**Brushless servo motor with holding brake and encoder**

**Who needs it**
- We supply axis modules to a large maker of packaging machines. The motor drives a belt or pinion directly and holds a raised load when power is off.
- Our prices are renegotiated every year.

**Volume and cost**
- 10,000 a year.
- Cost aim: €110 ex works, falling 3 % a year.

**Performance**
- 200 W: 0.64 N m at 3000 rpm and 10 A; 1.8 N m for 3 s at 30 A.
- Rated at 48 V DC; must also run on drives from 24 to 60 V.
- Shaft load 200 N radial at mid-length and 67 N axial, either way; 20,000 h bearing life at rated speed.
- Holds 2 N m without power, with at most 2° of free play. Release supply is 24 V ± 10 %. The drive stops the axis; the brake only holds.
- Position feedback: 2500 lines, index and commutation tracks, 5 V.

**Must fit**
- Standard 60 mm servo face: pilot 50 h7 x 3, four M5 bolts on a 70 mm circle.
- Shaft 14 h6, ending 30 mm in front of the mounting face, key 5 x 5 x 20.
- Existing drive cables: 15-way encoder plug at 4.14 mm pitch, 6-way power plug at 10 mm pitch.

**Room and mass**
- Motors stand in a row at 65 mm pitch.
- At most 145 mm behind the mounting face.
- Cable entries may stand out 40 mm on one side, before the cable bends.
- At most 1.8 kg without cables.

**Environment and service**
- IP65 in air up to 40 °C. The plugs lie in a dry duct.
- The power cable must be replaceable without cutting or soldering.

## Design

## What the shaft and brake must carry

Rated power is 0.64 N m x 314 rad/s = 201 W, so no gearbox is needed.

The bearings' middles lie 9.5 and 97.9 mm behind the mounting face. The 200 N acts 15 mm in front of it, so the front bearing takes 200 x (1 + 24.5/88.4) = 255 N and the rear one 55 N. Bending at the front bearing's undercut is about 16 MPa. A notch factor of 3 makes that 48, against about 200 that C45 bears in fatigue. The shaft's sizes therefore follow from its seats, not its strength.

The brake's 2.1 N m is over three times rated torque and the largest torque on the shaft.

## Fitting motor, brake and encoder into 145 mm

From the front come bearing, stator, connection board, brake, rear bearing and encoder.

| Choice | Taken | Alternative, and why it loses |
|---|---|---|
| Magnets | NdFeB, 33.6 mm stack | Ferrite is cheaper, but has about 0.4 T remanence against 1.4 T. A stack three times as long adds 67 mm: 195 mm overall |
| Winding | Ready-wound coils slid onto a star of teeth; yoke pressed over | Winding a one-piece stator through the bore needs slot mouths of about 3 mm in a 7.1 mm tooth pitch, and a free lane for the needle |
| Brake | Spring-applied | A permanent-magnet brake has no play, but its coil must cancel the magnet neither too weakly nor too strongly. Supply and coil heat vary the current 1.7 to 1 |
| Brake's place | Between stator and rear shield | Behind the shield it needs its own housing and another sealed joint |
| Housing | Extruded aluminium | Steel turns 0.20 kg into 0.58 and the motor into 1.97 kg. A casting's 1° draft over 90.9 mm takes 1.6 mm from a 2.5 mm wall |

The housing is a 60 mm square with a channel in each corner, so the M5 heads stay inside the square. The M3 tie screws sit beside the channels.

## Getting 0.64 N m from a 26 mm rotor

Twelve teeth face eight poles across a 0.35 mm gap. Rated torque asks for 0.64 / (2π x 0.013² x 0.0336) = 18 kPa of shear at the rotor's surface.

Each tooth carries 12 turns of 1.1 mm wire, with four coils in series per phase. At 0.081 ohm a phase, 10 A loses 3 x 10² x 0.081 = 24 W cold. Varnish fills the slots and leads the heat out. The copper should reach about 120 °C, and the insulation bears 155. The copper's temperature must be measured in a row, with neighbours 5 mm away on two sides; above 155 the motor needs a longer housing to shed the heat.

Twelve teeth and eight poles give a cogging step every 15°. The magnets stand in two rows offset by half of that, 7.5°, so the rows' main cogging cancels. One rotor sheet serves both rows, because the rear pack is turned over. The price aim decides for this and against a second die.

Estimated torque after friction is 0.645 N m at 10 A and 1.81 N m at 30 A. That leaves almost no margin. If tests fall short, the stack needs more sheets, which also raise the voltage.

## Bearings that locate and slide

A 6202 in the flange locates the shaft, held by shoulders and two circlips. A 6001 slides in the rear shield against a wave washer, which takes up length changes and preloads both bearings by roughly 60 N.

A forward pull adds to the preload: 127 N axial. With P = 0.56 x 255 + 1.95 x 127 = 390 N and C = 7.8 kN, life is about 44,000 h.

A full 67 N push rearward can overcome the preload. The shaft then moves by the front bearing's axial play before the circlips hold it.

## Holding a load without power

Six springs of 27.3 N clamp a friction disc between armature and plate: 164 N x 0.35 x 2 faces x 18.4 mm = 2.1 N m. The disc slides on a 20 mm square hub, which is keyed and pressed on the shaft.

Three ground spacers set the 0.1 mm air gap and take the armature's torque. The coil should pull about 350 N when hot and at low voltage. It should still release at a worn gap of 0.24 mm. Its 258 ampere-turns should pull about 190 N there, less what the iron takes, against 158 N of springs.

The springs are 14.4 mm long when free, so that they also hold at the worn gap. Each gives 6.34 N/mm x 4.16 mm = 26.4 N there, and 6 x 26.4 N x 0.35 x 2 x 18.4 mm = 2.04 N m. At 14.2 mm they would give 25.1 N and hold only 1.94 N m.

Free play is 0.1/7 rad on the square plus 0.15/23 rad at the armature, about 1.2°.

## Reading the shaft

The encoder is a bought 35 mm unit on a 1:10 taper. A slotted steel leaf stops its body from turning but yields sideways and along the shaft, so run-out hardly loads its bearings. Slots in the leaf let it be timed to the winding.

## Two plugs behind one window

The board's phase socket and the brake's socket both face a 15 x 22 mm window in the housing. The power cable comes ready made with two plugs and an earth lug. A terminal box covers the window.

Three flange joints have O-rings of 1 mm cord, squeezed 25 %. A lip seal closes the shaft, and a squeezed rubber grommet closes each cable exit.

## Materials and processes at 10,000 a year

| Pieces | Material | Process and what it asks |
|---|---|---|
| Housing | Aluminium 6063-T6 | Extruded, bored, milled; one constant section |
| Flange, shield, cover | Aluminium A380 | Die-cast with draft; turning stock on fits and faces |
| Stator, yoke and rotor sheets | M270-35A | Stamped, 96 of each |
| Tooth insulators | PPS-GF40 | Moulded; tapered tooth hole |
| Coils | Copper, enamelled | Wound on their insulators before fitting |
| Connection board | FR4 | Etched, four heavy copper layers |
| Shaft; brake hub | C45 | Turned and ground, with run-outs for the wheel; milled and broached |
| Balance rings | Aluminium 6061-T6 | Turned, drilled |
| Brake body | 11SMnPb30 | Turned, milled, plated |
| Armature, brake plate | DC01 | Stamped, ground flat, phosphated |
| Spacers | Stainless 304 | Sawn tube, ground to length |
| Brake springs | Spring steel | Coiled |
| Friction disc | Bakelite, fibre-filled | Pressed, faced, square milled |
| Encoder leaf | Stainless 301 | Stamped |
| Terminal box, clamps | PBT-GF30 V0 | Moulded with draft |
| Grommets; backshell | NBR; TPU | Moulded |

Magnets, bearings, seals, encoder, brake coil, plugs and screws are bought.

## Built up on its shaft

1. Slide the wound bobbins onto the star, press on the yoke, solder the board, impregnate, and shrink the stator into the warm housing.
2. Hold the rotor in a nest. Press the flange's bearing on from the output end, by its inner ring, and fit the shaft's circlip.
3. Lower the housed stator over the rotor on guides.
4. Slide the brake onto its hub, in sight through the window.
5. Press on the rear bearing, again by its inner ring, then fit shield, encoder and cover.
6. Press in the shaft seal, plug in the power cable, and close the box.

To change the power cable, undo the clamp's two screws and the four box screws, and slide the box back along the cable. Then undo the earth screw and pull two plugs. The new cable brings its own box, grommet and clamp, since the 11.4 mm phase plug can't pass the box's 8 mm exit.

## Check against the brief

| Target | Verdict |
|---|---|
| 10,000 a year | Met in the choice of processes: cast, extruded, stamped and moulded pieces |
| €110, falling yearly | Not costed; castings, extrusion, ready-wound coils and the plug-in cable serve it, but parts and labour must be priced before release |
| 0.64 and 1.8 N m | To be tested; estimates 0.645 and 1.81 |
| 3000 rpm, 24 to 60 V | To be tested; needs about 23 V, so a hot motor may fall short at 24 V. Its speed there must be worked out, and the buyer asked what speed it needs at 24 V |
| 200 N and 67 N, 20,000 h | Met by bearing fatigue life, 44,000 h; grease life to be tested |
| Hold 2 N m | To be tested; 2.1 at the new gap of 0.1 mm and 2.04 at 0.24 mm, if the friction is at least 0.35 |
| Play up to 2° | Met when new, about 1.2°; 0.1 mm of wear on the disc's square would bring it to 2°, so wear is to be tested |
| Release at 24 V ± 10 % | To be tested |
| Encoder signals | Met by the bought unit: 2500 lines, index and commutation, 5 V |
| Mounting face, shaft, plugs | Met in size: pilot 49.99 x 3 mm, four holes on 70 mm; shaft 13.995 mm, 30 mm out, key 5 x 5 x 20; 15 ways at 4.14 mm, 6 at 10 mm. The plugs must be tried on the buyer's cables |
| 65 mm pitch | Met, 60 mm frame, with the cable sides facing out of the row |
| 145 mm length | Met, 127.5 mm |
| 40 mm cable side | Met, 29.2 mm to the grommet's tip |
| 1.8 kg | Met by estimate, 1.59 kg |
| IP65, 40 °C air | To be tested |
| Cable change | Met, with the terminal box as part of the new cable |

A raised load could slip on the worn brake if its friction were under 0.35. Before release the lowest friction must be tested, and springs and coil both made stronger if it is less. The coil's release must also be tested at the worn gap of 0.24 mm, hot and at 21.6 V, because it has little pull to spare there.

A second hazard stays open. There is no temperature sensor, so the drive's current limit alone protects the winding. The motor's data sheet must allow only drives whose limit counts time (I²t) and falls back to 10 A after 3 s at 30 A, and each type of drive must be shown to do so before the motor is sold for it, because a lasting 30 A would put 9 x 24 = 216 W into the copper while cold, and more as it warms. The buyer must say which drives it uses; if one lacks this limit, the winding needs a sensor wired to the drive. The brake's hub and disc add to the rotor's inertia, about 0.18 kg cm² in all.

design.py (build123d, millimetres) builds the pieces and their assembly, and ends with product, the parts list, where each made piece names the folder of its shop programs. Its other words: bodies: what moves as one, the first standing still; joins: how the copies of a body hold; joints: a tree, each at 0 in the pose drawn; after: joints that move first; flexible: thin and springy; stops: copies that meet at the end of a range; springs: their two ends; cables: drawn only; order: each copy with the way it comes from, and how far; show: about six seconds of the product at work; stands: false if it is held, hung or bolted down; mounted: what a wall, door or bench holds; in_place: wound, tied or threaded where it sits; carries: the load of its use; yearly: how many are made in a year; spec: the ratings, loads, sizes and flows of such a product; drives: what moves each axis; tools: tool points with their payload. Part 1 of 2:

FILE: design.py
"""Brushless servo motor, 60 mm frame, 200 W, with holding brake and encoder.

Each piece has z along the motor's axis, pointing rearward, X toward the cable side and Y up.
Names that end in _Z are distances from the mounting face.
"""
from functools import cache
from math import acos, asin, copysign, cos, degrees, pi, radians, sin, sqrt, tan

from build123d import *


# ---- Body
FRAME = 60
HALF = FRAME / 2
FLANGE_T = 7.6
SHIELD_Z = 98.5
SHIELD_T = 3
BODY_L = 127.5
COVER_Z = SHIELD_Z + SHIELD_T
HOUSING_L = SHIELD_Z - FLANGE_T
COVER_L = BODY_L - COVER_Z
CHANNEL_ROOT, CHANNEL_MOUTH, CHANNEL_R = 20.4, 20.1, 4.5  # corner channels, which clear the heads of M5 bolts
HOUSING_EDGE_R, CAST_EDGE_R = 0.9, 2
LAND, FLUTE_FOOT, FLUTE_END, FLUTE_DEPTH = 9, 15.5, 16.5, 0.9  # two flutes in the top
SCREW_OUT, SCREW_ALONG = 26.3, 17  # tie screws and cover screws, in opposite pinwheels
STOCK = 0.5  # on the turned faces of the castings
DRAFT, CORE_DRAFT = 1, 2.5
SHUT_DRAFT = 3  # on pockets and slots that open to the side, along which core and cavity shut on each other
LEAD_IN, ROOT_R = 0.4, 0.8
SWING = 45  # a radius beyond the frame's corners

# ---- Mounting face: standard 60 mm servo flange, pilot 50 h7, four M5 bolts on PCD 70
PILOT_D, PILOT_H = 49.99, 3
BOLT_PCD, BOLT_HOLE = 70, 5.5
FLANGE_CORNER_R, FLANGE_DRAFT = 3.2, 1.5
NOTCH_DEPTH, NOTCH_R, NOTCH_FLARE = 4.3, 3.5, 9.4
FACE_RECESS = (16.5, 21.5)  # radii

# ---- Spigots, each with an O-ring of 1 mm cord
FRONT_BORE, REAR_BORE, COVER_BORE = 54, 55.5, 53
SPIGOT_L, SPIGOT_PLAY, SPIGOT_WALL = 4, 0.04, 2.2
CORD, GROOVE_AT, GROOVE_W, GROOVE_DEPTH = 1, 1.3, 1.3, 0.75
EXTRUDED_BORE = 53.2

# ---- Bearings and shaft seal: bore, outside, width, outside of the inner ring
FRONT_BEARING, FRONT_BEARING_Z = (15, 35, 11, 21.4), 4  # 6202
REAR_BEARING, REAR_BEARING_Z = (12, 28, 8, 17.1), 93.9  # 6001
FRONT_SHOULDER_Z = FRONT_BEARING_Z + FRONT_BEARING[2]
SEAL, SEAL_Z, SEAL_FIT = (15, 26, 5), -2.8, 0.2
SEAL_STOP_D, RELIEF_D, RELIEF_DEPTH = 24, 30, 0.6
BOSS_D, BOSS_END_Z, POCKET_Z = 41, 18, 4
FLANGE_RIBS, RIB_W = 8, 2
BORE_CLIP_D, BORE_CLIP_T, BORE_CLIP_GROOVE = 37, 1.5, 1.6  # DIN 472, 35 x 1.5
SHAFT_CLIP_D, SHAFT_CLIP_T, SHAFT_CLIP_GROOVE = 14.3, 1, 1.1  # DIN 471, 15 x 1
WAVE_GAP, WAVE_T, WAVE_PRELOAD = 0.8, 0.4, 0.8  # 100 N a millimetre; the bearings' play and widths and the warm housing take up part of the preload
WAVE_D = (22, 27.6)
SEAT_FIT, FLANGE_FIT, SLIDE_FIT = 0.006, 0.02, 0.01  # k5 on the shaft, N7 in the flange, H7 in the rear shield

# ---- Stator: a star of 12 teeth takes ready-wound coils from outside, and the yoke is pressed over it
TEETH, SHEETS, SHEET_T = 12, 96, 0.35
STACK_Z, STACK_L = 24, SHEETS * SHEET_T
STATOR_D, STATOR_BORE, SHRINK_FIT = 55, 27, 0.08  # the loosest pair still holds 20 N m at 90 C
TOOTH_W, SHOE, SLOT_FLOOR, SLOT_CORNER_R = 3.6, 14.5, 24.8, 4
BRIDGE_T, BRIDGE_W = 0.4, 1.8  # thin webs tie the teeth together at the bore
STAR_D, STAR_FIT, TOOTH_PLAY = 50.6, 0.04, 0.02  # the teeth end in notches of the yoke
WELD_NOTCH_D, WELD_NOTCHES, PUNCH_R = 1.6, 4, 0.3
BOBBIN_WALL, BOBBIN_PLAY, BOBBIN_DRAFT, CHEEK_T = 0.93, 0.04, 0.5, 0.91
BOBBIN_SIDE_PLAY, BOBBIN_END_PLAY = 0.1, 0.4  # on its tooth; stacks are gauged to within half a sheet
INNER_CHEEK, OUTER_CHEEK, CHEEK_RIM = (3.6, 4), (6.1, 6), 0.8  # half the width, and the height over the stack
# 4 coils of 12 turns in series: 0.081 ohm a phase; 0.68 N m at 10 A and 1.85 at 30 A, with the magnets at 80 C.
# At rated torque the copper loses 24 W cold, and reaches about 120 C in air of 40 C; enamel, varnish and bobbins bear 155
WIRE_D, WIRE_PITCH = 1.1, 1.2  # 1.17 at most over its grade 1 enamel
LAYER_TURNS = (7, 4, 1)  # each layer lies in the grooves of the one below
CROSSOVERS = (0, 1.2, 0.3, 1)  # rear end turns stand off the stack: first layer, step back, second layer, third
LEAD_OUT, LEAD_FEET, LEAD_RISE, LEAD_PROUD = 24.9, (0.4, 1.6), 3.4, 0.8  # the feet are straight: of the start, and of the finish
SEPARATOR_T, SEPARATOR_END = 0.18, 3  # between the phases in each slot
BOARD_D, BOARD_BORE, BOARD_T, BOARD_LIFT = 54, 28, 1.6, 7.3
BOARD_Z = STACK_Z + STACK_L + BOARD_LIFT
LEAD_HOLE, PHASE_HOLE, PHASE_PAD_OUT, PHASE_PITCH = (2.8, 1.4), 2, 21.9, 3.8  # plated slots take a wire end that has sprung off its post

# ---- Rotor: 8 poles in two rows
POLES, SKEW = 8, 7.5
CORE_D, CORE_BORE, KNURL_FIT = 21, 16, 0.08
TAB_W, TAB_TIP, TAB_PLAY = 2, 7.35, 0.03  # each sheet's tab runs in a groove of the shaft
KEEPER_W, KEEPER_H = 0.7, 0.45  # ribs between the magnets
MAGNET_T, MAGNET_EDGE, MAGNET_PLAY = 2.5, 1.6, 0.05
PACK_L, MAGNET_END_PLAY = STACK_L / 2, 0.2  # a magnet lies between a balance ring and the other pack's ribs
MAGNET_L = PACK_L - MAGNET_END_PLAY
ROTOR_D = CORE_D + 2 * MAGNET_T
WRAP_T = 0.15
RING_D, RING_T, RING_HOLE, RING_HOLES, RING_PCD = 25.5, 2, 2, 8, 20.8

# ---- Brake: six springs of 27.3 N on two faces at 18.4 mm, with a friction of 0.35, hold 2.1 N m.
# When wear has opened the gap to 0.24 they give 26.4 N each, and still hold 2.04 N m.
# At 120 C and 21.6 V the coil should pull 350 N across the new gap, and about 190 less the iron's share across the worn one, against 158 of springs
BRAKE_D, BRAKE_BORE, BRAKE_L, BRAKE_END_Z = 54, 16, 16.7, 94.3
BRAKE_GAP, ARMATURE_T, DISC_T, PLATE_T = 0.1, 3.2, 3, 2.1  # spacers and armature are ground and the disc is faced: a new gap is 0.13 at most
BRAKE_Z = BRAKE_END_Z - BRAKE_L
ARMATURE_Z = BRAKE_Z - BRAKE_GAP - ARMATURE_T
DISC_Z = ARMATURE_Z - DISC_T
PLATE_Z = DISC_Z - PLATE_T
BRAKE_PCD, BRAKE_SCREW_ANGLES, BRAKE_THREAD = 44, (75, 195, 315), (2.5, 3.6, 4.3)  # size, thread depth, drill depth
SPACER_PCD, SPACER_ANGLES, SPACER_THREAD = 46, (60, 180, 300), (2.5, 5, 6.5)
COIL_GROOVE, COIL_DEPTH, COIL_PLAY = (27.6, 41), 12.5, 0.1
SPOOL_WALL, SPOOL_SUNK, COIL_CLEAR = 0.8, 0.3, 0.25  # the taped winding stands clear of the steel all round
LEAD_SLOT_W, LEAD_SLOT_DEPTH = 8, 7  # open to the pole face, for the bobbin's socket
BRAKE_PILOT_D, BRAKE_PILOT_L, BRAKE_RECESS = 33, 0.8, 1
SPRING_PCD, SPRING_ANGLES = 47.5, range(30, 360, 60)
SPRING_D, SPRING_WIRE, SPRING_COILS, SPRING_FREE = 4.2, 0.7, 9, 14.4  # 6.34 N a millimetre
SPRING_POCKET_D, SPRING_POCKET = 4.5, 10
SPRING_L = SPRING_POCKET + BRAKE_GAP
SPACER_D, SPACER_BORE, SPACER_PLAY = 4.5, 2.7, 0.15
SPACER_L = BRAKE_Z - DISC_Z
PLATE_HOLE, PLATE_NOTCH_W, PLATE_NOTCH_FLOOR, PLATE_NOTCH_R = 2.7, 15, 20.5, 1.5  # the notch passes the phase socket
DISC_D, LINING_BORE, LINING_H, DISC_STOCK = 40.5, 33, 0.3, 0.3
DISC_BOSS_D, DISC_BOSS_L, DISC_PLAY = 30, 2.3, 0.1
HUB_AF, HUB_R, HUB_BORE, HUB_L, HUB_FIT = 20, 3, 14.5, 7, 0.02
HUB_CLEAR, HUB_LEAD = 0.5, 0.7  # hub and disc both have this lead-in
HUB_Z = ARMATURE_Z - HUB_CLEAR - HUB_L

# ---- Shaft
SHAFT_D, SHAFT_OUT, SHAFT_FIT = 14, 30, 0.005  # h6
KEY, KEY_Z, KEY_DEPTH = (5, 5, 20), -27, 3  # DIN 6885 A
HUB_KEY, HUB_KEY_DEPTH, HUB_KEY_ANGLE = (3, 3, 6), 1.8, 45  # DIN 6885 A
KEY_FIT = 0.02  # keyways P9
COLLAR_D, BEHIND_CORE_D, NECK_D = 19, 15.8, 14
UNDERCUT_W, UNDERCUT = 1.3, 0.25
TAPER_D, TAPER_Z, TAPER_L, TAPER = 9, 105.5, 9, 0.1  # encoder taper 1:10
SHAFT_END_Z = TAPER_Z + TAPER_L
END_THREAD, TAPER_THREAD = (5, 10, 13), (3, 8, 10.5)  # size, thread depth, drill depth

# ---- Rear shield and encoder
SHIELD_HOLE, SHIELD_FLOOR = 14, 2.2
POST_W, POST_REACH = 5.6, 26.3
MOUNT_ANGLE, MOUNT_PCD, MOUNT_R, MOUNT_H, MOUNT_REACH = 165, 43, 3.6, 5.5, 25.3
LEAF_T, LEAF_BORE, LEAF_SLOT, ENCODER_PCD = 0.3, 15, (4.7, 2.7), 29
BEAM_W, BEAM_REACH, BEAM_GAP = 0.7, 13, 1.2  # the spring's eight beams, and the slits that free them
MOUNT_BEAM, FOOT_BEAM, FOOT_TAB_R, LEAF_CORNER = 19, 16.8, 2.8, 2.2
LEAF_Z = COVER_Z + MOUNT_H
ENCODER_D, ENCODER_L, ENCODER_FOOT, ENCODER_HUB_D = 35, 16.5, 0.8, 12
FOOT_THREAD = 6
ENCODER_Z = LEAF_Z + LEAF_T + ENCODER_FOOT
ENCODER_HUB_Z, ENCODER_SCREW_Z = TAPER_Z + 0.5, SHAFT_END_Z + 3.5
SOCKET_Y, SOCKET_L = 20.7, 5

# ---- Cover
COVER_FLOOR, COVER_EDGE_R, COVER_CORE_DRAFT = 2.2, 1.3, 1.5
HEAD_R, TIE_POCKET, SCREW_RECESS = 3.2, 4.3, 3
LABEL, LABEL_AT, FOIL = (26, 20), 12.3, 0.1
WARNING_SIDE, WARNING_Z = 15.5, 56.5

# ---- Cable exits
CABLE_D, CORE_WIRE_D, BRAKE_WIRE_D, SIGNAL_D = 7.5, 1.9, 1.3, 3
POWER_EXIT_Z, SIGNAL_EXIT_Z, EXIT_HOLE, EXIT_DEPTH = 73, 116, 8, 6
POWER_PITCH, SIGNAL_PITCH = 32, 26  # the clamps' screws stand where the wall is thick enough for blind holes
CLAMP_THREAD = (2.5, 4.7, 5.4)  # size, thread depth, drill depth
CLAMP_EAR_R, CLAMP_T, CLAMP_D, CLAMP_H = 3.5, 4, 19, 7.5
SEAT_FOOT_D, SEAT_SHOULDER_D, SEAT_NECK_D, GROMMET_SEAT = 15, 14.2, 10.2, 5
GROMMET_FOOT_D, GROMMET_SHOULDER_D, GROMMET_NECK_D, GROMMET_TIP_D, GROMMET_L = 13, 12.4, 9.6, 9.2, 13
GROMMET_SQUEEZE, GROMMET_BORE = 0.75, 6.8  # 13 % onto the wall, 10 % round the cable; it fills its seat to 85 %

# ---- Terminal box, over a window through which stator and brake are plugged in
WINDOW, WINDOW_R = (15, 22), 3.5
BOX_FOOT, BOX_FOOT_R, BOX_SCREW_GRID = (38, 39), 6, (32, 21)
BOX_BORE, BOX_WALL, BOX_H = 27.6, 2.2, 16.2
BOX_BOSS_D, BOX_PILOT, BOX_PILOT_DEPTH = 6.2, 2.1, 12
BOX_RING, BOX_GROOVE = (30, 1.5), (2, 1.15)  # O-ring: bore, cord; its groove: width, depth
SOCKET_MOUTH, PLUG_IN, PLUG_L, PLUG_KEY, SOCKET_WALL = 26.5, 4, 10.5, (2, 0.3), 0.7
PHASE_PLUG, PHASE_SOCKET_BACK, PHASE_SOCKET_FOOT = (11.4, 3.4), 20.9, 1.2
BRAKE_PLUG, BRAKE_PITCH = (6, 4), 2.5
EARTH_OUT, LUG_ANGLE, LUG_T, LUG_L, LUG_BARREL = 10.7, 78, 0.8, 7.5, 3.2

# ---- Encoder plug: Mini-Universal MATE-N-LOK, pitch 4.14
WAY_PITCH, PLUG_RIM, PLUG_NOSE, PLUG_TAIL, SILO_L, SILO_W = 4.14, 0.9, 4.4, 10.3, 8.5, 3.6
SHELL_H, SHELL_WALL, SHELL_STRAIGHT, SHELL_L, SHELL_NECK = 23, 1.5, 14.5, 26, 11
PLUG_LUG_W, SHELL_SLOT_W = 5.2, 6.3  # the slot narrows from this mouth onto the lug
LATCH_W, LATCH_SLOT = 6, (7.5, 4.8)
SHELL_RIB, SHELL_RIBS_AT, SHELL_GRIP = 2, (5.1, 8.4), 0.2
CATCH_Z, CATCH_L, BARB = 8, 3, 0.8  # grooves in the plug, and the barbs that hook in them
SHELL_AT, SHELL_YAW, SHELL_ROLL = (-28.5, 45.5, 45.5), 11, -25
TIE_WIRE = 1.6

# ---- Power plug: pitch 10, for 50 A a contact
POWER_WAY_PITCH, POWER_RIM, POWER_BODY_L, POWER_SILO_L, POWER_SILO_D = 10, 1.3, 17, 12, 8.4

# ---- Screws
PITCH = {2: 0.4, 2.5: 0.45, 3: 0.5, 5: 0.8}
CLEAR = {2: 2.4, 2.5: 2.9, 3: 3.4}
BODY_THREAD = (3, 10, 12.5)
WASHER_T = 1  # DIN 7980

TIE_SCREWS = [(-SCREW_OUT, SCREW_ALONG), (-SCREW_ALONG, -SCREW_OUT), (SCREW_OUT, -SCREW_ALONG), (SCREW_ALONG, SCREW_OUT)]
COVER_SCREWS = [(x, -y) for x, y in TIE_SCREWS]
TOOTH_STEP = 360 / TEETH


# ======================================================================== drawing aids

def turned(point, angle):
    """A point (x, y, ...) turned about the axis."""
    x, y, *rest = point
    a = radians(angle)
    return (x * cos(a) - y * sin(a), x * sin(a) + y * cos(a), *rest)


def polar(radius, angle):
    return turned((radius, 0), angle)


def outline(corners, plane=Plane.XY):
    """A face from corners (x, y) or (x, y, radius)."""
    if sum(a[0] * b[1] - a[1] * b[0] for a, b in zip(corners, corners[1:] + corners[:1])) < 0:
        corners = corners[::-1]
    points = [Vector(c[0], c[1]) for c in corners]
    ends, edges = [], []
    for i, corner in enumerate(corners):
        here = points[i]
        if len(corner) < 3:
            ends.append((here, here, None))
            continue
        back, on = (points[i - 1] - here).normalized(), (points[(i + 1) % len(points)] - here).normalized()
        half = acos(back.dot(on)) / 2
        reach, crown = corner[2] / tan(half), corner[2] / sin(half) - corner[2]
        ends.append((here + back * reach, here + on * reach, here + (back + on).normalized() * crown))
    for (start, end, middle), (following, _, _) in zip(ends, ends[1:] + ends[:1]):
        if middle is not None:
            edges.append(Edge.make_three_point_arc(start, middle, end))
        if (following - end).length > 1e-6:
            edges.append(Edge.make_line(end, following))
    return plane * Face(Wire(edges))


def section(corners):
    """A face to revolve, from corners (radius, z)."""
    return outline(corners, Plane.XZ)


def rise(height, angle):
    return height * tan(radians(angle))


def bend(a, heading, b):
    return Edge.make_tangent_arc(a, heading, b)


def s_bend(a, heading, b):
    """Two arcs that step aside and go on in the same direction."""
    first = bend(a, heading, (Vector(a) + Vector(b)) / 2)
    return [first, bend(first @ 1, first % 1, b)]


def tapped_hole(size, thread, drilled):
    """A blind tapped hole from z = 0 downward, with the drill's point."""
    core = (size - PITCH[size]) / 2
    with BuildPart() as hole:
        revolve(section([(0, 0), (size / 2, 0), (size / 2, -thread), (core, -thread), (core, -drilled), (0, -drilled - rise(core, 20))]), Axis.Z)
    return hole.part


def spigot(bore, shoulder, way):
    """Contour from a shoulder to the tip of a spigot for that bore, with its O-ring groove."""
    r, root = (bore - SPIGOT_PLAY) / 2, bore / 2 - GROOVE_DEPTH
    steps = [(r, 0), (r, GROOVE_AT), (root, GROOVE_AT), (root, GROOVE_AT + GROOVE_W), (r, GROOVE_AT + GROOVE_W), (r, SPIGOT_L - LEAD_IN), (r - LEAD_IN, SPIGOT_L)]
    return [(radius, shoulder + way * z) for radius, z in steps]


def frame_corners(edge_r, fluted=False):
    """The square with a channel in each corner."""
    corners = []
    for quarter in range(4):
        side = [(HALF, CHANNEL_MOUTH, edge_r), (CHANNEL_ROOT, CHANNEL_ROOT, CHANNEL_R), (CHANNEL_MOUTH, HALF, edge_r)]
        if fluted and quarter % 2 == 0:
            flute = [(FLUTE_END, HALF, 0.5), (FLUTE_FOOT, HALF - FLUTE_DEPTH, 0.5), (LAND, HALF, 2)]
            side += flute + [(-x, y, r) for x, y, r in reversed(flute)]
        corners += [turned(c, 90 * quarter) for c in side]
    return corners


def head_pockets(screws, plane, along=0):
    """Room for a screw's head in each lobe, open to the side and to the channel."""
    hand = 1 if screws is TIE_SCREWS else -1
    inner, low, far = SCREW_OUT - HEAD_R, SCREW_ALONG - HEAD_R - along, HALF + 2
    pocket = [(-far, low), (-inner, low, HEAD_R), (-inner, SCREW_OUT - HEAD_R), (-far, SCREW_OUT - HEAD_R)]
    return [outline([turned((x, hand * y, *r), 90 * k) for x, y, *r in pocket], plane) for k in range(4)]


def radial_bar(start, end, width, angle, plane):
    return outline([turned(c, angle) for c in [(start, -width / 2, 1), (end, -width / 2, 1), (end, width / 2, 1), (start, width / 2, 1)]], plane)


def exit_holes(plane, pitch):
    """Cable hole and the two blind tapped holes of its clamp, inward from a side face."""
    hole = tapped_hole(*CLAMP_THREAD)
    with BuildPart() as holes:
        with BuildSketch(plane):
            Circle(EXIT_HOLE / 2)
        extrude(amount=-EXIT_DEPTH)
        with Locations(plane), GridLocations(pitch, 0, 2, 1):
            add(hole)
    return holes.part


POWER_EXIT = Plane((HALF, 0, POWER_EXIT_Z - FLANGE_T), x_dir=(0, 1, 0), z_dir=(1, 0, 0))
SIGNAL_EXIT = Plane((HALF - rise(SIGNAL_EXIT_Z - COVER_Z + STOCK, DRAFT), 0, SIGNAL_EXIT_Z - COVER_Z), x_dir=(0, 1, 0), z_dir=(cos(radians(DRAFT)), 0, sin(radians(DRAFT))))


# ======================================================================== housing, flange, shield, cover

def housing_bore():
    """Front spigot seat, stator seat with its shoulder, and the wider way in from the rear."""
    shoulder = STACK_Z - FLANGE_T
    front, seat, rear = FRONT_BORE / 2, STATOR_D / 2, REAR_BORE / 2
    return [(front + LEAD_IN, 0), (front, 2 * LEAD_IN), (front, shoulder), (seat, shoulder), (seat, shoulder + STACK_L + 1),
            (rear, shoulder + STACK_L + 2), (rear, HOUSING_L - 2 * LEAD_IN), (rear + LEAD_IN, HOUSING_L)]


def make_housing():
    with BuildPart() as housing:
        extrude(outline(frame_corners(HOUSING_EDGE_R, fluted=True)), amount=HOUSING_L)
        revolve(section([(0, 0), *housing_bore(), (0, HOUSING_L)]), Axis.Z, mode=Mode.SUBTRACT)
        hole = tapped_hole(*BODY_THREAD)
        with Locations(*[Location((x, y, 0), (180, 0, 0)) for x, y in TIE_SCREWS], *[(x, y, HOUSING_L) for x, y in TIE_SCREWS + COVER_SCREWS]):
            add(hole, mode=Mode.SUBTRACT)
        # window, earth screw and blind holes of the terminal box
        with BuildSketch(POWER_EXIT):
            RectangleRounded(*WINDOW, WINDOW_R)
            with Locations((EARTH_OUT, 0)):
                Circle(3 / 2)
        extrude(amount=-EXIT_DEPTH, mode=Mode.SUBTRACT)
        hole = tapped_hole(*CLAMP_THREAD)
        with Locations(POWER_EXIT), GridLocations(*BOX_SCREW_GRID, 2, 2):
            add(hole, mode=Mode.SUBTRACT)
    return housing.part


FLANGE_PARTING = FLANGE_T + STOCK
BOLT_HOLES = [polar(BOLT_PCD / 2, 45 + 90 * k) for k in range(4)]


def flange_pocket(inner, outer, top):
    """One of the pockets between the ribs that tie the boss to the spigot."""
    middle, half, lean = (inner + outer) / 2, (outer - inner) / 2, rise(top - POCKET_Z, CORE_DRAFT + 0.5)
    span = 360 / FLANGE_RIBS - degrees((RIB_W + 2 * half) / middle)
    wall = [(half - lean, POCKET_Z, ROOT_R), (half, top)]
    with BuildPart() as pocket:
        across = section([(middle + x, *z) for x, *z in wall] + [(middle - x, *z) for x, *z in reversed(wall)])
        revolve(across, Axis.Z, span)
        for angle, way in ((0, -1), (span, 1)):
            centre = Pos(*polar(middle, angle)) * Rot(0, 0, angle)
            revolve(centre * section([(0, POCKET_Z), *((way * x, *z) for x, *z in wall), (0, top)]), Axis(centre.position, (0, 0, 1)), 180)
    return pocket.part


@cache
def flange_casting():
    front, tip, end = -PILOT_H - STOCK, FLANGE_T + SPIGOT_L + STOCK, BOSS_END_Z + STOCK
    pilot, outer, wall = PILOT_D / 2 + STOCK, FRONT_BORE / 2 + STOCK, FRONT_BORE / 2 - SPIGOT_WALL
    boss, seat, seal, stop = BOSS_D / 2 + 0.3, FRONT_BEARING[1] / 2 - 0.3, SEAL[1] / 2 - 0.3, SEAL_STOP_D / 2 - 0.3
    floor, seal_floor = FRONT_BEARING_Z + STOCK, SEAL_Z + SEAL[2] - STOCK
    pocket = flange_pocket(boss + 0.4, wall, tip)
    with BuildPart() as flange:
        with BuildSketch(Plane.XY.offset(FLANGE_PARTING)):
            RectangleRounded(FRAME, FRAME, FLANGE_CORNER_R)
        extrude(amount=-FLANGE_T - 2 * STOCK, taper=FLANGE_DRAFT)
        Cylinder(pilot - 0.3, 3 * FLANGE_T, mode=Mode.SUBTRACT)
        revolve(section([
            (seal, front), (FACE_RECESS[0], front), (FACE_RECESS[0] + 0.4, -STOCK, 1), (FACE_RECESS[1] - 0.4, -STOCK, 1), (FACE_RECESS[1], front),
            (pilot - 0.1, front), (pilot + 0.05, -STOCK), (outer, -STOCK), (outer + 0.05, FLANGE_PARTING), (outer - 0.1, tip),
            (boss + 0.25, tip), (boss, end), (seat, end), (seat - 0.65, floor, ROOT_R), (stop - 0.2, floor), (stop, seal_floor), (seal - 0.35, seal_floor)]), Axis.Z)
        with PolarLocations(0, FLANGE_RIBS):
            add(pocket, mode=Mode.SUBTRACT)
        # edge notches for the tie screws
        inner, high = SCREW_OUT - NOTCH_R, SCREW_ALONG + NOTCH_R
        notch = [(-HALF - 1, high), (-inner, high, NOTCH_R), (-inner, SCREW_ALONG - 2, NOTCH_R), (-HALF - 1, NOTCH_FLARE - 0.8)]
        for k in range(4):
            extrude(outline([turned(c, 90 * k) for c in notch], Plane.XY.offset(-STOCK)), amount=NOTCH_DEPTH + STOCK, taper=CORE_DRAFT, mode=Mode.SUBTRACT)
        # cored leads of the bolt holes
        with Locations(*[(x, y, FLANGE_T / 2) for x, y in BOLT_HOLES]):
            Cone(BOLT_HOLE / 2 - 0.25, BOLT_HOLE / 2 - 0.7, FLANGE_T + 2 * STOCK, mode=Mode.SUBTRACT)
    return flange.part


def flange_front():
    """From the pilot's face out over the mounting face."""
    return [(PILOT_D / 2 - LEAD_IN, -PILOT_H), (PILOT_D / 2, LEAD_IN - PILOT_H), (PILOT_D / 2, 0), (SWING, 0)]


def flange_seal_seat():
    floor = SEAL_Z + SEAL[2]
    return [(SEAL[1] / 2 + LEAD_IN, -PILOT_H), (SEAL[1] / 2, 2 * LEAD_IN - PILOT_H), (SEAL[1] / 2, floor), (SEAL_STOP_D / 2, floor)]


def flange_boss():
    boss = BOSS_D / 2
    return [(boss - 0.3, BOSS_END_Z), (boss, BOSS_END_Z - 0.3), (boss, FLANGE_T + SPIGOT_L)]


def flange_bearing_seat():
    """From the mouth inward, without the circlip's groove."""
    seat, relief = (FRONT_BEARING[1] - FLANGE_FIT) / 2, FRONT_BEARING_Z - RELIEF_DEPTH
    return [(seat + LEAD_IN, BOSS_END_Z), (seat, BOSS_END_Z - LEAD_IN), (seat, FRONT_BEARING_Z), (RELIEF_D / 2, FRONT_BEARING_Z), (RELIEF_D / 2, relief), (SEAL_STOP_D / 2, relief)]


BORE_CLIP_END = FRONT_SHOULDER_Z + BORE_CLIP_T


def make_front_flange():
    with BuildPart() as flange:
        add(flange_casting())
        revolve(section([*flange_front(), (SWING, FLANGE_T), *spigot(FRONT_BORE, FLANGE_T, 1), *reversed(flange_boss()),
                         *flange_bearing_seat(), *reversed(flange_seal_seat())]), Axis.Z, mode=Mode.INTERSECT)
        with Locations((0, 0, BORE_CLIP_END - BORE_CLIP_GROOVE / 2)):
            Cylinder(BORE_CLIP_D / 2, BORE_CLIP_GROOVE, mode=Mode.SUBTRACT)
        with Locations(*BOLT_HOLES):
            Hole(BOLT_HOLE / 2)
        with Locations(*TIE_SCREWS):
            Hole(CLEAR[3] / 2)
    return flange.part


POST_H = SHIELD_Z - BRAKE_END_Z
WAVE_FLOOR = REAR_BEARING_Z + REAR_BEARING[2] + WAVE_GAP - SHIELD_Z
BRAKE_SCREWS = [polar(BRAKE_PCD / 2, a) for a in BRAKE_SCREW_ANGLES]
MOUNT_SCREWS = [polar(MOUNT_PCD / 2, MOUNT_ANGLE + a) for a in (0, 180)]


@cache
def shield_casting():
    nose, tip, crown = -POST_H - BRAKE_PILOT_L - STOCK, SHIELD_T + SPIGOT_L + STOCK, WAVE_FLOOR + SHIELD_FLOOR
    front, rear, boss, seat = REAR_BORE / 2, COVER_BORE / 2, BRAKE_PILOT_D / 2 + STOCK, REAR_BEARING[1] / 2 - 0.3
    with BuildPart() as shield:
        extrude(outline(frame_corners(CAST_EDGE_R), Plane.XY.offset(-STOCK)), amount=SHIELD_T + 2 * STOCK, taper=DRAFT)
        Cylinder(rear, 4 * SHIELD_T, mode=Mode.SUBTRACT)
        revolve(section([
            (seat, nose), (boss - 0.1, nose), (boss + 0.25, 0), (front - SPIGOT_WALL - 0.35, 0), (front - SPIGOT_WALL, -SPIGOT_L),
            (front + STOCK - 0.1, -SPIGOT_L), (front + STOCK + 0.05, -STOCK), (rear + STOCK + 0.05, SHIELD_T + STOCK), (rear + STOCK - 0.1, tip),
            (rear - 1.6, tip), (rear - 1.8, SHIELD_T),
            (boss - 0.4, SHIELD_T), (boss - 0.6, crown, 2), (SHIELD_HOLE / 2 + 0.3, crown), (SHIELD_HOLE / 2, WAVE_FLOOR - STOCK), (seat - 0.55, WAVE_FLOOR - STOCK, 0.8)]), Axis.Z)
        # posts for the brake and for the encoder's spring
        for angle in BRAKE_SCREW_ANGLES:
            extrude(radial_bar(boss - 1.5, POST_REACH + 0.4, POST_W + 0.4, angle, Plane.XY), amount=-POST_H - STOCK, taper=CORE_DRAFT)
        for angle in (MOUNT_ANGLE, MOUNT_ANGLE + 180):
            extrude(radial_bar(MOUNT_PCD / 2 - 3, rear - 0.2, POST_W + 0.4, angle, Plane.XY.offset(SHIELD_T)), amount=MOUNT_H + STOCK, taper=CORE_DRAFT)
        for z, radius in ((0, ROOT_R), (SHIELD_T, 0.5)):
            level = shield.edges().filter_by_position(Axis.Z, z - 0.001, z + 0.001).filter_by(lambda edge: edge.bounding_box().size.Z < 0.001)
            fillet(level.filter_by(lambda edge: (edge @ 0).length > SHIELD_HOLE), radius)
    return shield.part


def shield_pilot():
    """From the nose over the brake's pilot to the top of the posts."""
    pilot, nose = (BRAKE_PILOT_D - SPIGOT_PLAY) / 2, -POST_H - BRAKE_PILOT_L
    return [(pilot - 0.3, nose), (pilot, nose + 0.3), (pilot, -POST_H), (POST_REACH + 0.7, -POST_H)]


def shield_bearing_seat():
    seat, nose = (REAR_BEARING[1] + SLIDE_FIT) / 2, -POST_H - BRAKE_PILOT_L
    return [(seat + LEAD_IN, nose), (seat, nose + LEAD_IN), (seat, WAVE_FLOOR), (SHIELD_HOLE / 2 - 1, WAVE_FLOOR)]


def shield_mounts():
    """From the spigot's tip up to the faces that carry the encoder's spring."""
    return [(MOUNT_REACH, SHIELD_T + SPIGOT_L), (MOUNT_REACH, SHIELD_T + MOUNT_H)]


def make_rear_shield():
    with BuildPart() as shield:
        add(shield_casting())
        revolve(section([*shield_pilot(), *reversed(spigot(REAR_BORE, 0, -1)), (SWING, 0), (SWING, SHIELD_T), *spigot(COVER_BORE, SHIELD_T, 1),
                         *shield_mounts(), (SHIELD_HOLE / 2 - 1, SHIELD_T + MOUNT_H), *reversed(shield_bearing_seat())]), Axis.Z, mode=Mode.INTERSECT)
        for places, d in ((TIE_SCREWS + COVER_SCREWS, CLEAR[3]), (BRAKE_SCREWS, CLEAR[2.5]), (MOUNT_SCREWS, 2.5)):
            with Locations(*places):
                Hole(d / 2)
    return shield.part


COVER_ROOM = COVER_L - COVER_FLOOR


def tie_pockets():
    """Room in the cover's rim for the heads of the rear tie screws."""
    with BuildPart() as pockets:
        for pocket in head_pockets(TIE_SCREWS, Plane.XY.offset(-STOCK), along=0.8):
            extrude(pocket, amount=TIE_POCKET + STOCK, taper=SHUT_DRAFT)
    return pockets.part


@cache
def cover_casting():
    mouth = COVER_BORE / 2 - 0.3
    with BuildPart() as cover:
        extrude(outline(frame_corners(CAST_EDGE_R), Plane.XY.offset(-STOCK)), amount=COVER_L + STOCK, taper=DRAFT)
        fillet(cover.edges().group_by(Axis.Z)[-1], COVER_EDGE_R)
        revolve(section([(0, -STOCK), (mouth, -STOCK), (mouth - rise(COVER_ROOM + STOCK, COVER_CORE_DRAFT), COVER_ROOM, 1.5), (0, COVER_ROOM)]), Axis.Z, mode=Mode.SUBTRACT)
        add(tie_pockets(), mode=Mode.SUBTRACT)
        for pocket in head_pockets(COVER_SCREWS, Plane.XY.offset(COVER_L)):
            extrude(pocket, amount=-SCREW_RECESS, taper=2 * CORE_DRAFT, mode=Mode.SUBTRACT)
    return cover.part


def cover_seat():
    bore = COVER_BORE / 2
    return [(bore + 0.3, 0), (bore, 2 * LEAD_IN), (bore, SPIGOT_L + STOCK), (bore - 1, SPIGOT_L + STOCK + 1)]


def make_encoder_cover():
    with BuildPart() as cover:
        add(cover_casting())
        split(bisect_by=Plane.XY)
        revolve(section([(0, 0), *cover_seat(), (0, cover_seat()[-1][1])]), Axis.Z, mode=Mode.SUBTRACT)
        with Locations(*COVER_SCREWS):
            Hole(CLEAR[3] / 2)
        add(exit_holes(SIGNAL_EXIT, SIGNAL_PITCH), mode=Mode.SUBTRACT)
    return cover.part


# ======================================================================== stator

def slot_corners():
    """The slot between the first two teeth, open to the outside."""
    half, middle = TOOTH_W / 2, TOOTH_STEP / 2
    side = [turned((STATOR_BORE / 2 + BRIDGE_T, -BRIDGE_W / 2, PUNCH_R), middle), (SHOE, half, PUNCH_R), (STAR_D / 2 + 0.8, half, PUNCH_R)]
    return [*side, *(turned((x, -y, r), TOOTH_STEP) for x, y, r in reversed(side))]


def make_stator_lamination():
    slot = outline(slot_corners())
    with BuildPart() as sheet:
        with BuildSketch():
            Circle((STAR_D + STAR_FIT) / 2)
            Circle(STATOR_BORE / 2, mode=Mode.SUBTRACT)
            with PolarLocations(0, TEETH):
                add(slot, mode=Mode.SUBTRACT)
        extrude(amount=SHEET_T)
    return sheet.part


def yoke_corners():
    """The yoke's inside: a flat behind each coil, with a round-floored notch for the tooth."""
    half, seat = (TOOTH_W + TOOTH_PLAY) / 2, STAR_D / 2
    lean = asin((half - PUNCH_R) / seat)
    apex = seat / cos(lean)
    flank = [(apex - half * tan(lean), half, 0.05), (SLOT_FLOOR, half, PUNCH_R)]
    tooth = [*((x, -y, r) for x, y, r in reversed(flank)), (apex, 0, seat), *flank, (SLOT_FLOOR, rise(SLOT_FLOOR, TOOTH_STEP / 2), SLOT_CORNER_R)]
    return [turned(corner, k * TOOTH_STEP) for k in range(TEETH) for corner in tooth]


WELD_SEAMS = [polar(STATOR_D / 2, 360 * k / WELD_NOTCHES + TOOTH_STEP) for k in range(WELD_NOTCHES)]


def make_yoke_lamination():
    inside = outline(yoke_corners())
    with BuildPart() as sheet:
        with BuildSketch():
            Circle((STATOR_D + SHRINK_FIT) / 2)
            add(inside, mode=Mode.SUBTRACT)
            with Locations(*WELD_SEAMS):
                Circle(WELD_NOTCH_D / 2, mode=Mode.SUBTRACT)
        extrude(amount=SHEET_T)
    return sheet.part


BOBBIN_IN, BOBBIN_OUT, BARREL_R = SHOE + BOBBIN_PLAY, SLOT_FLOOR - BOBBIN_PLAY, TOOTH_W / 2 + BOBBIN_WALL
FIRST_LAYER = BARREL_R + WIRE_PITCH / 2
LEAD_POST = FIRST_LAYER - WIRE_PITCH / 2 - 0.1


def tooth_hole():
    """The bobbin's way for its tooth, widest at the inner cheek, which goes on first."""
    length = BOBBIN_OUT - BOBBIN_IN
    wider = 2 * rise(length, BOBBIN_DRAFT)
    with BuildPart() as hole:
        with BuildSketch(Plane.YZ.offset(BOBBIN_IN)):
            with Locations((0, STACK_L / 2)):
                Rectangle(TOOTH_W + BOBBIN_SIDE_PLAY + wider, STACK_L + BOBBIN_END_PLAY + wider)
        extrude(amount=length, taper=BOBBIN_DRAFT)
    return hole.part


def make_tooth_insulator():
    """A bobbin; z = 0 is the stack's front. The outer cheek's rear post holds both wire ends and carries the board."""
    inner, outer, hole = BOBBIN_IN + CHEEK_T / 2, BOBBIN_OUT - CHEEK_T / 2, tooth_hole()
    cheeks = [(inner, INNER_CHEEK[0], -INNER_CHEEK[1], STACK_L + INNER_CHEEK[1]),
              (outer, OUTER_CHEEK[0], -OUTER_CHEEK[1], STACK_L + CHEEK_RIM),
              (outer, LEAD_POST, STACK_L, STACK_L + BOARD_LIFT)]
    with BuildPart() as bobbin:
        with BuildSketch(Plane.YZ.offset(inner)):
            with Locations((0, STACK_L / 2)):
                SlotCenterToCenter(STACK_L, 2 * BARREL_R, rotation=90)
        extrude(amount=outer - inner)
        for middle, half, low, high in cheeks:
            with BuildSketch(Plane.XZ):
                with Locations((middle, (low + high) / 2)):
                    Rectangle(CHEEK_T, high - low)
            extrude(amount=half, both=True, taper=BOBBIN_DRAFT)
        add(hole, mode=Mode.SUBTRACT)
    return bobbin.part


def coil_path():
    """Straights (start, end) and bends (start, middle, end) of the wire: inward on the first layer, outward on the second and third."""
    last, layer = BOBBIN_OUT - CHEEK_T - WIRE_PITCH / 2, WIRE_PITCH * sqrt(3) / 2
    first, step_back, second, third = CROSSOVERS
    # each turn's place, and how far the end turn that leads to it stands off the stack
    turns = [(last - k * WIRE_PITCH, FIRST_LAYER, first) for k in range(LAYER_TURNS[0])]
    turns += [(last - (k - 0.5) * WIRE_PITCH, FIRST_LAYER + layer, step_back if k == LAYER_TURNS[1] else second) for k in range(LAYER_TURNS[1], 0, -1)]
    turns += [(last - k * WIRE_PITCH, FIRST_LAYER + 2 * layer, third) for k in reversed(range(LAYER_TURNS[2]))]

    def lead(x, y, straight):
        """From the slot's end out past the post, and on through the board."""
        foot, knee = Vector(x, y, STACK_L + straight), Vector(LEAD_OUT, copysign(FIRST_LAYER, y), STACK_L + straight + LEAD_RISE)
        tip = Vector(knee.X, knee.Y, STACK_L + BOARD_LIFT + BOARD_T + LEAD_PROUD)
        return [*((arc @ 0, arc @ 0.5, arc @ 1) for arc in s_bend(foot, (0, 0, 1), knee)), (knee, tip)]

    def end_turn(a, b, way):
        path.extend([(path[-1][-1], a), (a, (a + b) / 2 + Vector(0, 0, way * (b - a).length / 2), b)])

    path = [step[::-1] for step in reversed(lead(*turns[0][:2], LEAD_FEET[0]))]
    for (x, y, _), following in zip(turns, [*turns[1:], None]):
        end_turn(Vector(x, y, 0), Vector(x, -y, 0), -1)
        if following:
            top = STACK_L + following[2]
            end_turn(Vector(x, -y, top), Vector(*following[:2], top), 1)
    out = lead(x, -y, LEAD_FEET[1])
    return [*path, (path[-1][-1], out[0][0]), *out]


def make_coil():
    path = coil_path()
    start, on = path[0]
    with BuildPart() as coil:
        with BuildLine() as wire:
            for step in path:
                (Line if len(step) == 2 else ThreePointArc)(*step)
        with BuildSketch(Plane(start, z_dir=on - start)):
            Circle(WIRE_D / 2)
        sweep(path=wire.wire())
    return coil.part


def make_phase_separator():
    """It stands on the web between two teeth."""
    foot = STATOR_BORE / 2 + BRIDGE_T
    with BuildPart() as strip:
        with Locations((foot, 0, STACK_L / 2)):
            Box(STAR_D / 2 - foot, SEPARATOR_T, STACK_L + 2 * SEPARATOR_END, align=(Align.MIN, Align.CENTER, Align.CENTER))
    return strip.part


LEAD_SLOTS = [(LEAD_OUT, side * (FIRST_LAYER + (LEAD_HOLE[0] - LEAD_HOLE[1]) / 2)) for side in (1, -1)]
PHASE_PADS = [(PHASE_PAD_OUT, k * PHASE_PITCH) for k in (-1, 0, 1)]


def make_connection_board():
    with BuildPart() as board:
        with BuildSketch():
            Circle(BOARD_D / 2)
            Circle(BOARD_BORE / 2, mode=Mode.SUBTRACT)
            with PolarLocations(0, TEETH), Locations(*LEAD_SLOTS):
                SlotOverall(*LEAD_HOLE, rotation=90, mode=Mode.SUBTRACT)
            with Locations(*PHASE_PADS):
                Circle(PHASE_HOLE / 2, mode=Mode.SUBTRACT)
        extrude(amount=BOARD_T)
    return board.part


def keyed_plug(width, height):
    """It points inward, with its key to the rear; z = 0 is its middle."""
    ahead = (Align.MIN, Align.CENTER, Align.CENTER)
    with BuildPart() as plug:
        with Locations((SOCKET_MOUTH - PLUG_IN, 0, 0)):
            Box(PLUG_L, width, height, align=ahead)
            with Locations((0, 0, (height + PLUG_KEY[1]) / 2)):
                Box(PLUG_L, *PLUG_KEY, align=ahead)
    return plug.part


PHASE_PLUG_AT = PHASE_SOCKET_FOOT + SOCKET_WALL + PHASE_PLUG[1] / 2


def make_phase_plug():
    return keyed_plug(*PHASE_PLUG)


def make_phase_socket():
    """z = 0 is the board's rear face; its mouth looks outward, above two of the coils' ends."""
    width, height = (size + 2 * SOCKET_WALL for size in PHASE_PLUG)
    corner, plug = (Align.MIN, Align.CENTER, Align.MIN), make_phase_plug()
    with BuildPart() as socket:
        with Locations((PHASE_SOCKET_BACK, 0, 0)):
            Box(2 * (PHASE_PAD_OUT - PHASE_SOCKET_BACK), width, PHASE_SOCKET_FOOT, align=corner)
        with Locations((PHASE_SOCKET_BACK, 0, PHASE_SOCKET_FOOT)):
            Box(SOCKET_MOUTH - PHASE_SOCKET_BACK, width, height, align=corner)
        with Locations((0, 0, PHASE_PLUG_AT)):
            add(plug, mode=Mode.SUBTRACT)
        with BuildSketch():
            with Locations(*PHASE_PADS):
                Circle(PHASE_HOLE / 2 - 0.1)
        extrude(amount=-BOARD_T - 0.3)
    return socket.part


# ======================================================================== rotor

SEAT_Z = SEAL_Z - 0.7
COLLAR_END_Z = STACK_Z - RING_T
KNURL_END_Z = STACK_Z + STACK_L + RING_T
SHAFT_CLIP_Z = FRONT_BEARING_Z - SHAFT_CLIP_T
HUB_KEY_Z = HUB_Z + (HUB_L - HUB_KEY[2]) / 2


def shaft_front(stock=0):
    """From the output end to the collar; stock is left on what is ground."""
    end, seat, collar = (SHAFT_D - SHAFT_FIT) / 2 + stock, (FRONT_BEARING[0] + SEAT_FIT) / 2 + stock, COLLAR_D / 2
    return [(SHAFT_D / 2 - 0.6, -SHAFT_OUT), (end, 0.6 + stock - SHAFT_OUT), (end, SEAT_Z), (seat, SEAT_Z + 1), (seat, FRONT_SHOULDER_Z),
            (collar - 0.3, FRONT_SHOULDER_Z), (collar, FRONT_SHOULDER_Z + 0.3), (collar, COLLAR_END_Z)]


def shaft_rear(stock=0):
    """From the encoder's taper to the collar."""
    taper, seat, hub = TAPER_D / 2 + stock, (REAR_BEARING[0] + SEAT_FIT) / 2 + stock, (HUB_BORE + HUB_FIT) / 2 + stock
    tip, knurl, seat_end = taper - TAPER * TAPER_L / 2, (CORE_BORE + KNURL_FIT) / 2, REAR_BEARING_Z + REAR_BEARING[2] + 0.8
    return [(tip - stock - 0.3, SHAFT_END_Z), (tip + 0.015, SHAFT_END_Z - 0.3 - stock), (taper, TAPER_Z), (taper, seat_end),
            (seat - stock - LEAD_IN, seat_end), (seat, seat_end - LEAD_IN - stock), (seat, REAR_BEARING_Z), (NECK_D / 2, REAR_BEARING_Z),
            (NECK_D / 2, ARMATURE_Z + 1), (hub, ARMATURE_Z), (hub, HUB_Z), (BEHIND_CORE_D / 2, HUB_Z),
            (BEHIND_CORE_D / 2, KNURL_END_Z + 1), (knurl, KNURL_END_Z), (knurl, COLLAR_END_Z), (COLLAR_D / 2, COLLAR_END_Z)]


# root diameter, from, to: the circlip's groove, and run-outs for the grinding wheel
SHAFT_GROOVES = [(SHAFT_CLIP_D, SHAFT_CLIP_Z, SHAFT_CLIP_Z + SHAFT_CLIP_GROOVE),
                 (FRONT_BEARING[0] - 2 * UNDERCUT, FRONT_SHOULDER_Z - UNDERCUT_W, FRONT_SHOULDER_Z),
                 (HUB_BORE - 2 * UNDERCUT, HUB_Z, HUB_Z + UNDERCUT_W),
                 (REAR_BEARING[0] - 2 * UNDERCUT, REAR_BEARING_Z, REAR_BEARING_Z + UNDERCUT_W)]
KEY_SEAT = Plane((SHAFT_D / 2 - KEY_DEPTH, 0, KEY_Z + KEY[2] / 2), x_dir=(0, 0, 1), z_dir=(1, 0, 0))
HUB_KEY_SEAT = Plane((HUB_BORE / 2 - HUB_KEY_DEPTH, 0, HUB_KEY_Z + HUB_KEY[2] / 2), x_dir=(0, 0, 1), z_dir=(1, 0, 0))
TAB_SEAT = Plane((TAB_TIP - TAB_PLAY, 0, (STACK_Z + HUB_Z) / 2), x_dir=(0, 0, 1), z_dir=(1, 0, 0))
TAB_GROOVE = (HUB_Z - STACK_Z + TAB_W + TAB_PLAY, TAB_W + TAB_PLAY)
CENTRE_SINK = 0.6


def make_shaft():
    with BuildPart() as shaft:
        revolve(section([(0, -SHAFT_OUT), *shaft_front()[:-1], *reversed(shaft_rear()), (0, SHAFT_END_Z)]), Axis.Z)
        for root, start, end in SHAFT_GROOVES:
            revolve(section([(root / 2, start), (COLLAR_D, start), (COLLAR_D, end), (root / 2, end)]), Axis.Z, mode=Mode.SUBTRACT)
        for seat, (width, height, length) in ((KEY_SEAT, KEY), (HUB_KEY_SEAT, HUB_KEY)):
            with BuildSketch(seat):
                SlotOverall(length, width - KEY_FIT)
            extrude(amount=height, mode=Mode.SUBTRACT)
        with BuildSketch(TAB_SEAT):
            SlotOverall(*TAB_GROOVE)
        extrude(amount=TAB_W, mode=Mode.SUBTRACT)
        # tapped ends, with 60 degree centres
        for end, thread in ((Location((0, 0, -SHAFT_OUT), (180, 0, 0)), END_THREAD), (Location((0, 0, SHAFT_END_Z)), TAPER_THREAD)):
            hole, mouth = tapped_hole(*thread), (thread[0] + CENTRE_SINK) / 2
            with Locations(end):
                add(hole, mode=Mode.SUBTRACT)
                Cone(0, mouth, rise(mouth, 60), align=(Align.CENTER, Align.CENTER, Align.MAX), mode=Mode.SUBTRACT)
    return shaft.part


def make_rotor_lamination():
    """The poles lie half the skew off the tab, so a pack that is turned over gives the second row."""
    with BuildPart() as sheet:
        with BuildSketch():
            Circle(CORE_D / 2)
            with PolarLocations(CORE_D / 2, POLES, start_angle=180 / POLES - SKEW / 2):
                RectangleRounded(2 * KEEPER_H, KEEPER_W, 0.2)
            Circle(CORE_BORE / 2, mode=Mode.SUBTRACT)
            with Locations((TAB_TIP, 0)):
                RectangleRounded(TAB_W, TAB_W, 0.2, align=(Align.MIN, Align.CENTER))
        extrude(amount=SHEET_T)
    return sheet.part


# row and angle of each magnet
MAGNET_SEATS = [(row, SKEW * (row - 0.5) + 360 * k / POLES) for row in (0, 1) for k in range(POLES)]

def make_magnet():
    seat = CORE_D / 2
    half = 180 / POLES - degrees(asin((KEEPER_W / 2 + MAGNET_PLAY) / seat))
    with BuildPart() as magnet:
        with BuildSketch():
            with BuildLine():
                ThreePointArc(polar(seat, -half), (seat, 0), polar(seat, half))
                Line(polar(seat, half), polar(seat + MAGNET_EDGE, half))
                ThreePointArc(polar(seat + MAGNET_EDGE, half), (seat + MAGNET_T, 0), polar(seat + MAGNET_EDGE, -half))
                Line(polar(seat + MAGNET_EDGE, -half), polar(seat, -half))
            make_face()
        extrude(amount=MAGNET_L)
    return magnet.part


def tube(outside, bore, length):
    with BuildPart() as piece:
        with BuildSketch():
            Circle(outside / 2)
            Circle(bore / 2, mode=Mode.SUBTRACT)
        extrude(amount=length)
    return piece.part


def make_rotor_wrap():
    return tube(ROTOR_D + 2 * WRAP_T, ROTOR_D, STACK_L)


RING_CHAMFER = 0.3


def make_balance_ring():
    """The holes take balancing putty."""
    with BuildPart() as ring:
        add(tube(RING_D, CORE_BORE, RING_T))
        chamfer(ring.edges().filter_by(GeomType.CIRCLE).group_by(Axis.Z)[0], RING_CHAMFER)
        with PolarLocations(RING_PCD / 2, RING_HOLES):
            Hole(RING_HOLE / 2)
    return ring.part


def parallel_key(width, height, length):
    with BuildPart() as key:
        with BuildSketch():
            SlotOverall(length, width)
        extrude(amount=height)
    return key.part


def make_key():
    return parallel_key(*KEY)


def make_hub_key():
    return parallel_key(*HUB_KEY)


# ======================================================================== brake

SPRINGS = [polar(SPRING_PCD / 2, a) for a in SPRING_ANGLES]
SPACERS = [polar(SPACER_PCD / 2, a) for a in SPACER_ANGLES]
PLATE_NOTCH = [(x, y * PLATE_NOTCH_W / 2, PLATE_NOTCH_R) for x, y in ((PLATE_NOTCH_FLOOR, -1), (BRAKE_D / 2 + 1, -1), (BRAKE_D / 2 + 1, 1), (PLATE_NOTCH_FLOOR, 1))]
BRAKE_CHAMFER = 0.3
BRAKE_PLUG_AT = SPOOL_SUNK + SPOOL_WALL + BRAKE_PLUG[1] / 2


def make_brake_body():
    outer, bore, recess = BRAKE_D / 2, BRAKE_BORE / 2, BRAKE_PILOT_D / 2
    spacer_hole, back_hole = tapped_hole(*SPACER_THREAD), tapped_hole(*BRAKE_THREAD)
    with BuildPart() as body:
        revolve(section([(bore, 0), (outer - BRAKE_CHAMFER, 0), (outer, BRAKE_CHAMFER), (outer, BRAKE_L - BRAKE_CHAMFER), (outer - BRAKE_CHAMFER, BRAKE_L),
                         (recess + BRAKE_CHAMFER, BRAKE_L), (recess, BRAKE_L - BRAKE_CHAMFER), (recess, BRAKE_L - BRAKE_RECESS), (bore, BRAKE_L - BRAKE_RECESS)]), Axis.Z)
        add(tube(COIL_GROOVE[1], COIL_GROOVE[0], COIL_DEPTH), mode=Mode.SUBTRACT)
        with Locations((sum(COIL_GROOVE) / 4, 0, 0)):
            Box(outer, LEAD_SLOT_W, LEAD_SLOT_DEPTH, align=(Align.MIN, Align.CENTER, Align.MIN), mode=Mode.SUBTRACT)
        with BuildSketch():
            with Locations(*SPRINGS):
                Circle(SPRING_POCKET_D / 2)
        extrude(amount=SPRING_POCKET, mode=Mode.SUBTRACT)
        with Locations(*[Location((x, y, 0), (180, 0, 0)) for x, y in SPACERS]):
            add(spacer_hole, mode=Mode.SUBTRACT)
        with Locations(*[(x, y, BRAKE_L) for x, y in BRAKE_SCREWS]):
            add(back_hole, mode=Mode.SUBTRACT)
    return body.part


def make_brake_plug():
    return keyed_plug(*BRAKE_PLUG)


def make_brake_bobbin():
    """z = 0 is the pole face. The socket on its front flange drops into the body's slot."""
    bore, rim = (COIL_GROOVE[0] + COIL_PLAY) / 2, (COIL_GROOVE[1] - COIL_PLAY) / 2
    barrel, front, back = bore + SPOOL_WALL, SPOOL_SUNK + SPOOL_WALL, COIL_DEPTH - SPOOL_WALL
    width, height = (size + 2 * SPOOL_WALL for size in BRAKE_PLUG)
    corner, plug = (Align.MIN, Align.CENTER, Align.MIN), make_brake_plug()
    with BuildPart() as bobbin:
        revolve(section([(bore, SPOOL_SUNK), (rim, SPOOL_SUNK), (rim, front), (barrel, front), (barrel, back), (rim, back), (rim, COIL_DEPTH), (bore, COIL_DEPTH)]), Axis.Z)
        with Locations((barrel, 0, SPOOL_SUNK)):
            Box(rim - barrel, width, SPOOL_WALL, align=corner)
        with Locations((rim, 0, SPOOL_SUNK)):
            Box(SOCKET_MOUTH - rim, width, height, align=corner)
        with Locations((0, 0, BRAKE_PLUG_AT)):
            add(plug, mode=Mode.SUBTRACT)
    return bobbin.part


def make_brake_coil():
    return tube(COIL_GROOVE[1] - 2 * COIL_CLEAR, COIL_GROOVE[0] + COIL_PLAY + 2 * SPOOL_WALL, COIL_DEPTH - SPOOL_SUNK - 2 * SPOOL_WALL)


def make_brake_armature():
    """Its three notches slide on the spacers and take the torque."""
    with BuildPart() as armature:
        add(tube(BRAKE_D, BRAKE_BORE, ARMATURE_T))
        with BuildSketch():
            for angle in SPACER_ANGLES:
                with Locations(polar(SPACER_PCD / 2 + 3, angle)):
                    SlotCenterToCenter(6, SPACER_D + SPACER_PLAY, rotation=angle)
        extrude(amount=ARMATURE_T, mode=Mode.SUBTRACT)
    return armature.part


def make_brake_plate():
    with BuildPart() as plate:
        add(tube(BRAKE_D, LINING_BORE, PLATE_T))
        extrude(outline(PLATE_NOTCH), amount=PLATE_T, mode=Mode.SUBTRACT)
        with Locations(*SPACERS):
            Hole(PLATE_HOLE / 2)
    return plate.part


def make_brake_spacer():
    return tube(SPACER_D, SPACER_BORE, SPACER_L)


def make_brake_spring():
    return tube(SPRING_D, SPRING_D - 2 * SPRING_WIRE, SPRING_L)


def friction_blank():
    """As pressed, with stock on the two raised lining rings and in the square."""
    rim, lining, boss = DISC_D / 2, LINING_BORE / 2, DISC_BOSS_D / 2
    front, back, web = -DISC_STOCK, DISC_T + DISC_STOCK, DISC_T - LINING_H
    with BuildPart() as disc:
        revolve(section([(0, -DISC_BOSS_L), (boss - 0.1, -DISC_BOSS_L), (boss, LINING_H), (lining - 0.1, LINING_H), (lining, front), (rim, front),
                         (rim - rise(back - front, DRAFT), back), (lining, back), (lining - 0.1, web), (0, web)]), Axis.Z)
        with BuildSketch(Plane.XY.offset(web)):
            RectangleRounded(HUB_AF - DISC_STOCK, HUB_AF - DISC_STOCK, HUB_R, rotation=HUB_KEY_ANGLE)
        extrude(amount=-web - DISC_BOSS_L, taper=DRAFT, mode=Mode.SUBTRACT)
    return disc.part


def make_friction_disc():
    square, corner = HUB_AF + DISC_PLAY, HUB_R + DISC_PLAY / 2
    with BuildPart() as disc:
        add(friction_blank())
        with Locations((0, 0, -DISC_STOCK), (0, 0, DISC_T + DISC_STOCK)):
            add(Pos(0, 0, -DISC_STOCK) * tube(DISC_D + 1, LINING_BORE - 1, 2 * DISC_STOCK), mode=Mode.SUBTRACT)
        with BuildSketch(Plane.XY.offset(-DISC_BOSS_L)):
            RectangleRounded(square, square, corner, rotation=HUB_KEY_ANGLE)
        extrude(amount=DISC_BOSS_L + DISC_T, mode=Mode.SUBTRACT)
        chamfer(disc.faces().sort_by(Axis.Z)[0].inner_wires()[0].edges(), HUB_LEAD)
    return disc.part


HUB_KEYWAY = (HUB_KEY[0] + KEY_FIT, HUB_BORE / 2 - HUB_KEY_DEPTH + HUB_KEY[1] + 0.2)  # width, and its floor from the axis


def make_brake_hub():
    """Square drive with a lead-in for the disc, and the keyway toward a corner."""
    with BuildPart() as hub:
        with BuildSketch():
            RectangleRounded(HUB_AF, HUB_AF, HUB_R, rotation=HUB_KEY_ANGLE)
        extrude(amount=HUB_L)
        chamfer(hub.edges().group_by(Axis.Z)[-1], HUB_LEAD)
        with BuildSketch():
            Circle(HUB_BORE / 2)
            Rectangle(*reversed(HUB_KEYWAY), align=(Align.MIN, Align.CENTER))
        extrude(amount=HUB_L, mode=Mode.SUBTRACT)
    return hub.part


# ======================================================================== encoder

def leaf_corners():
    """The rim: a beam along each side, and a tab for the shield's screw in the middle of two of them."""
    side, top, corner = MOUNT_BEAM + BEAM_W, FOOT_BEAM + BEAM_W, BEAM_REACH + LEAF_CORNER
    quarter = [(MOUNT_PCD / 2 + MOUNT_R, MOUNT_R, 2), (side, MOUNT_R, 0.6), (side, corner, 1), (corner, top, 1)]
    half = quarter + [(-x, y, r) for x, y, r in reversed(quarter)]
    return half + [turned(c, 180) for c in half]
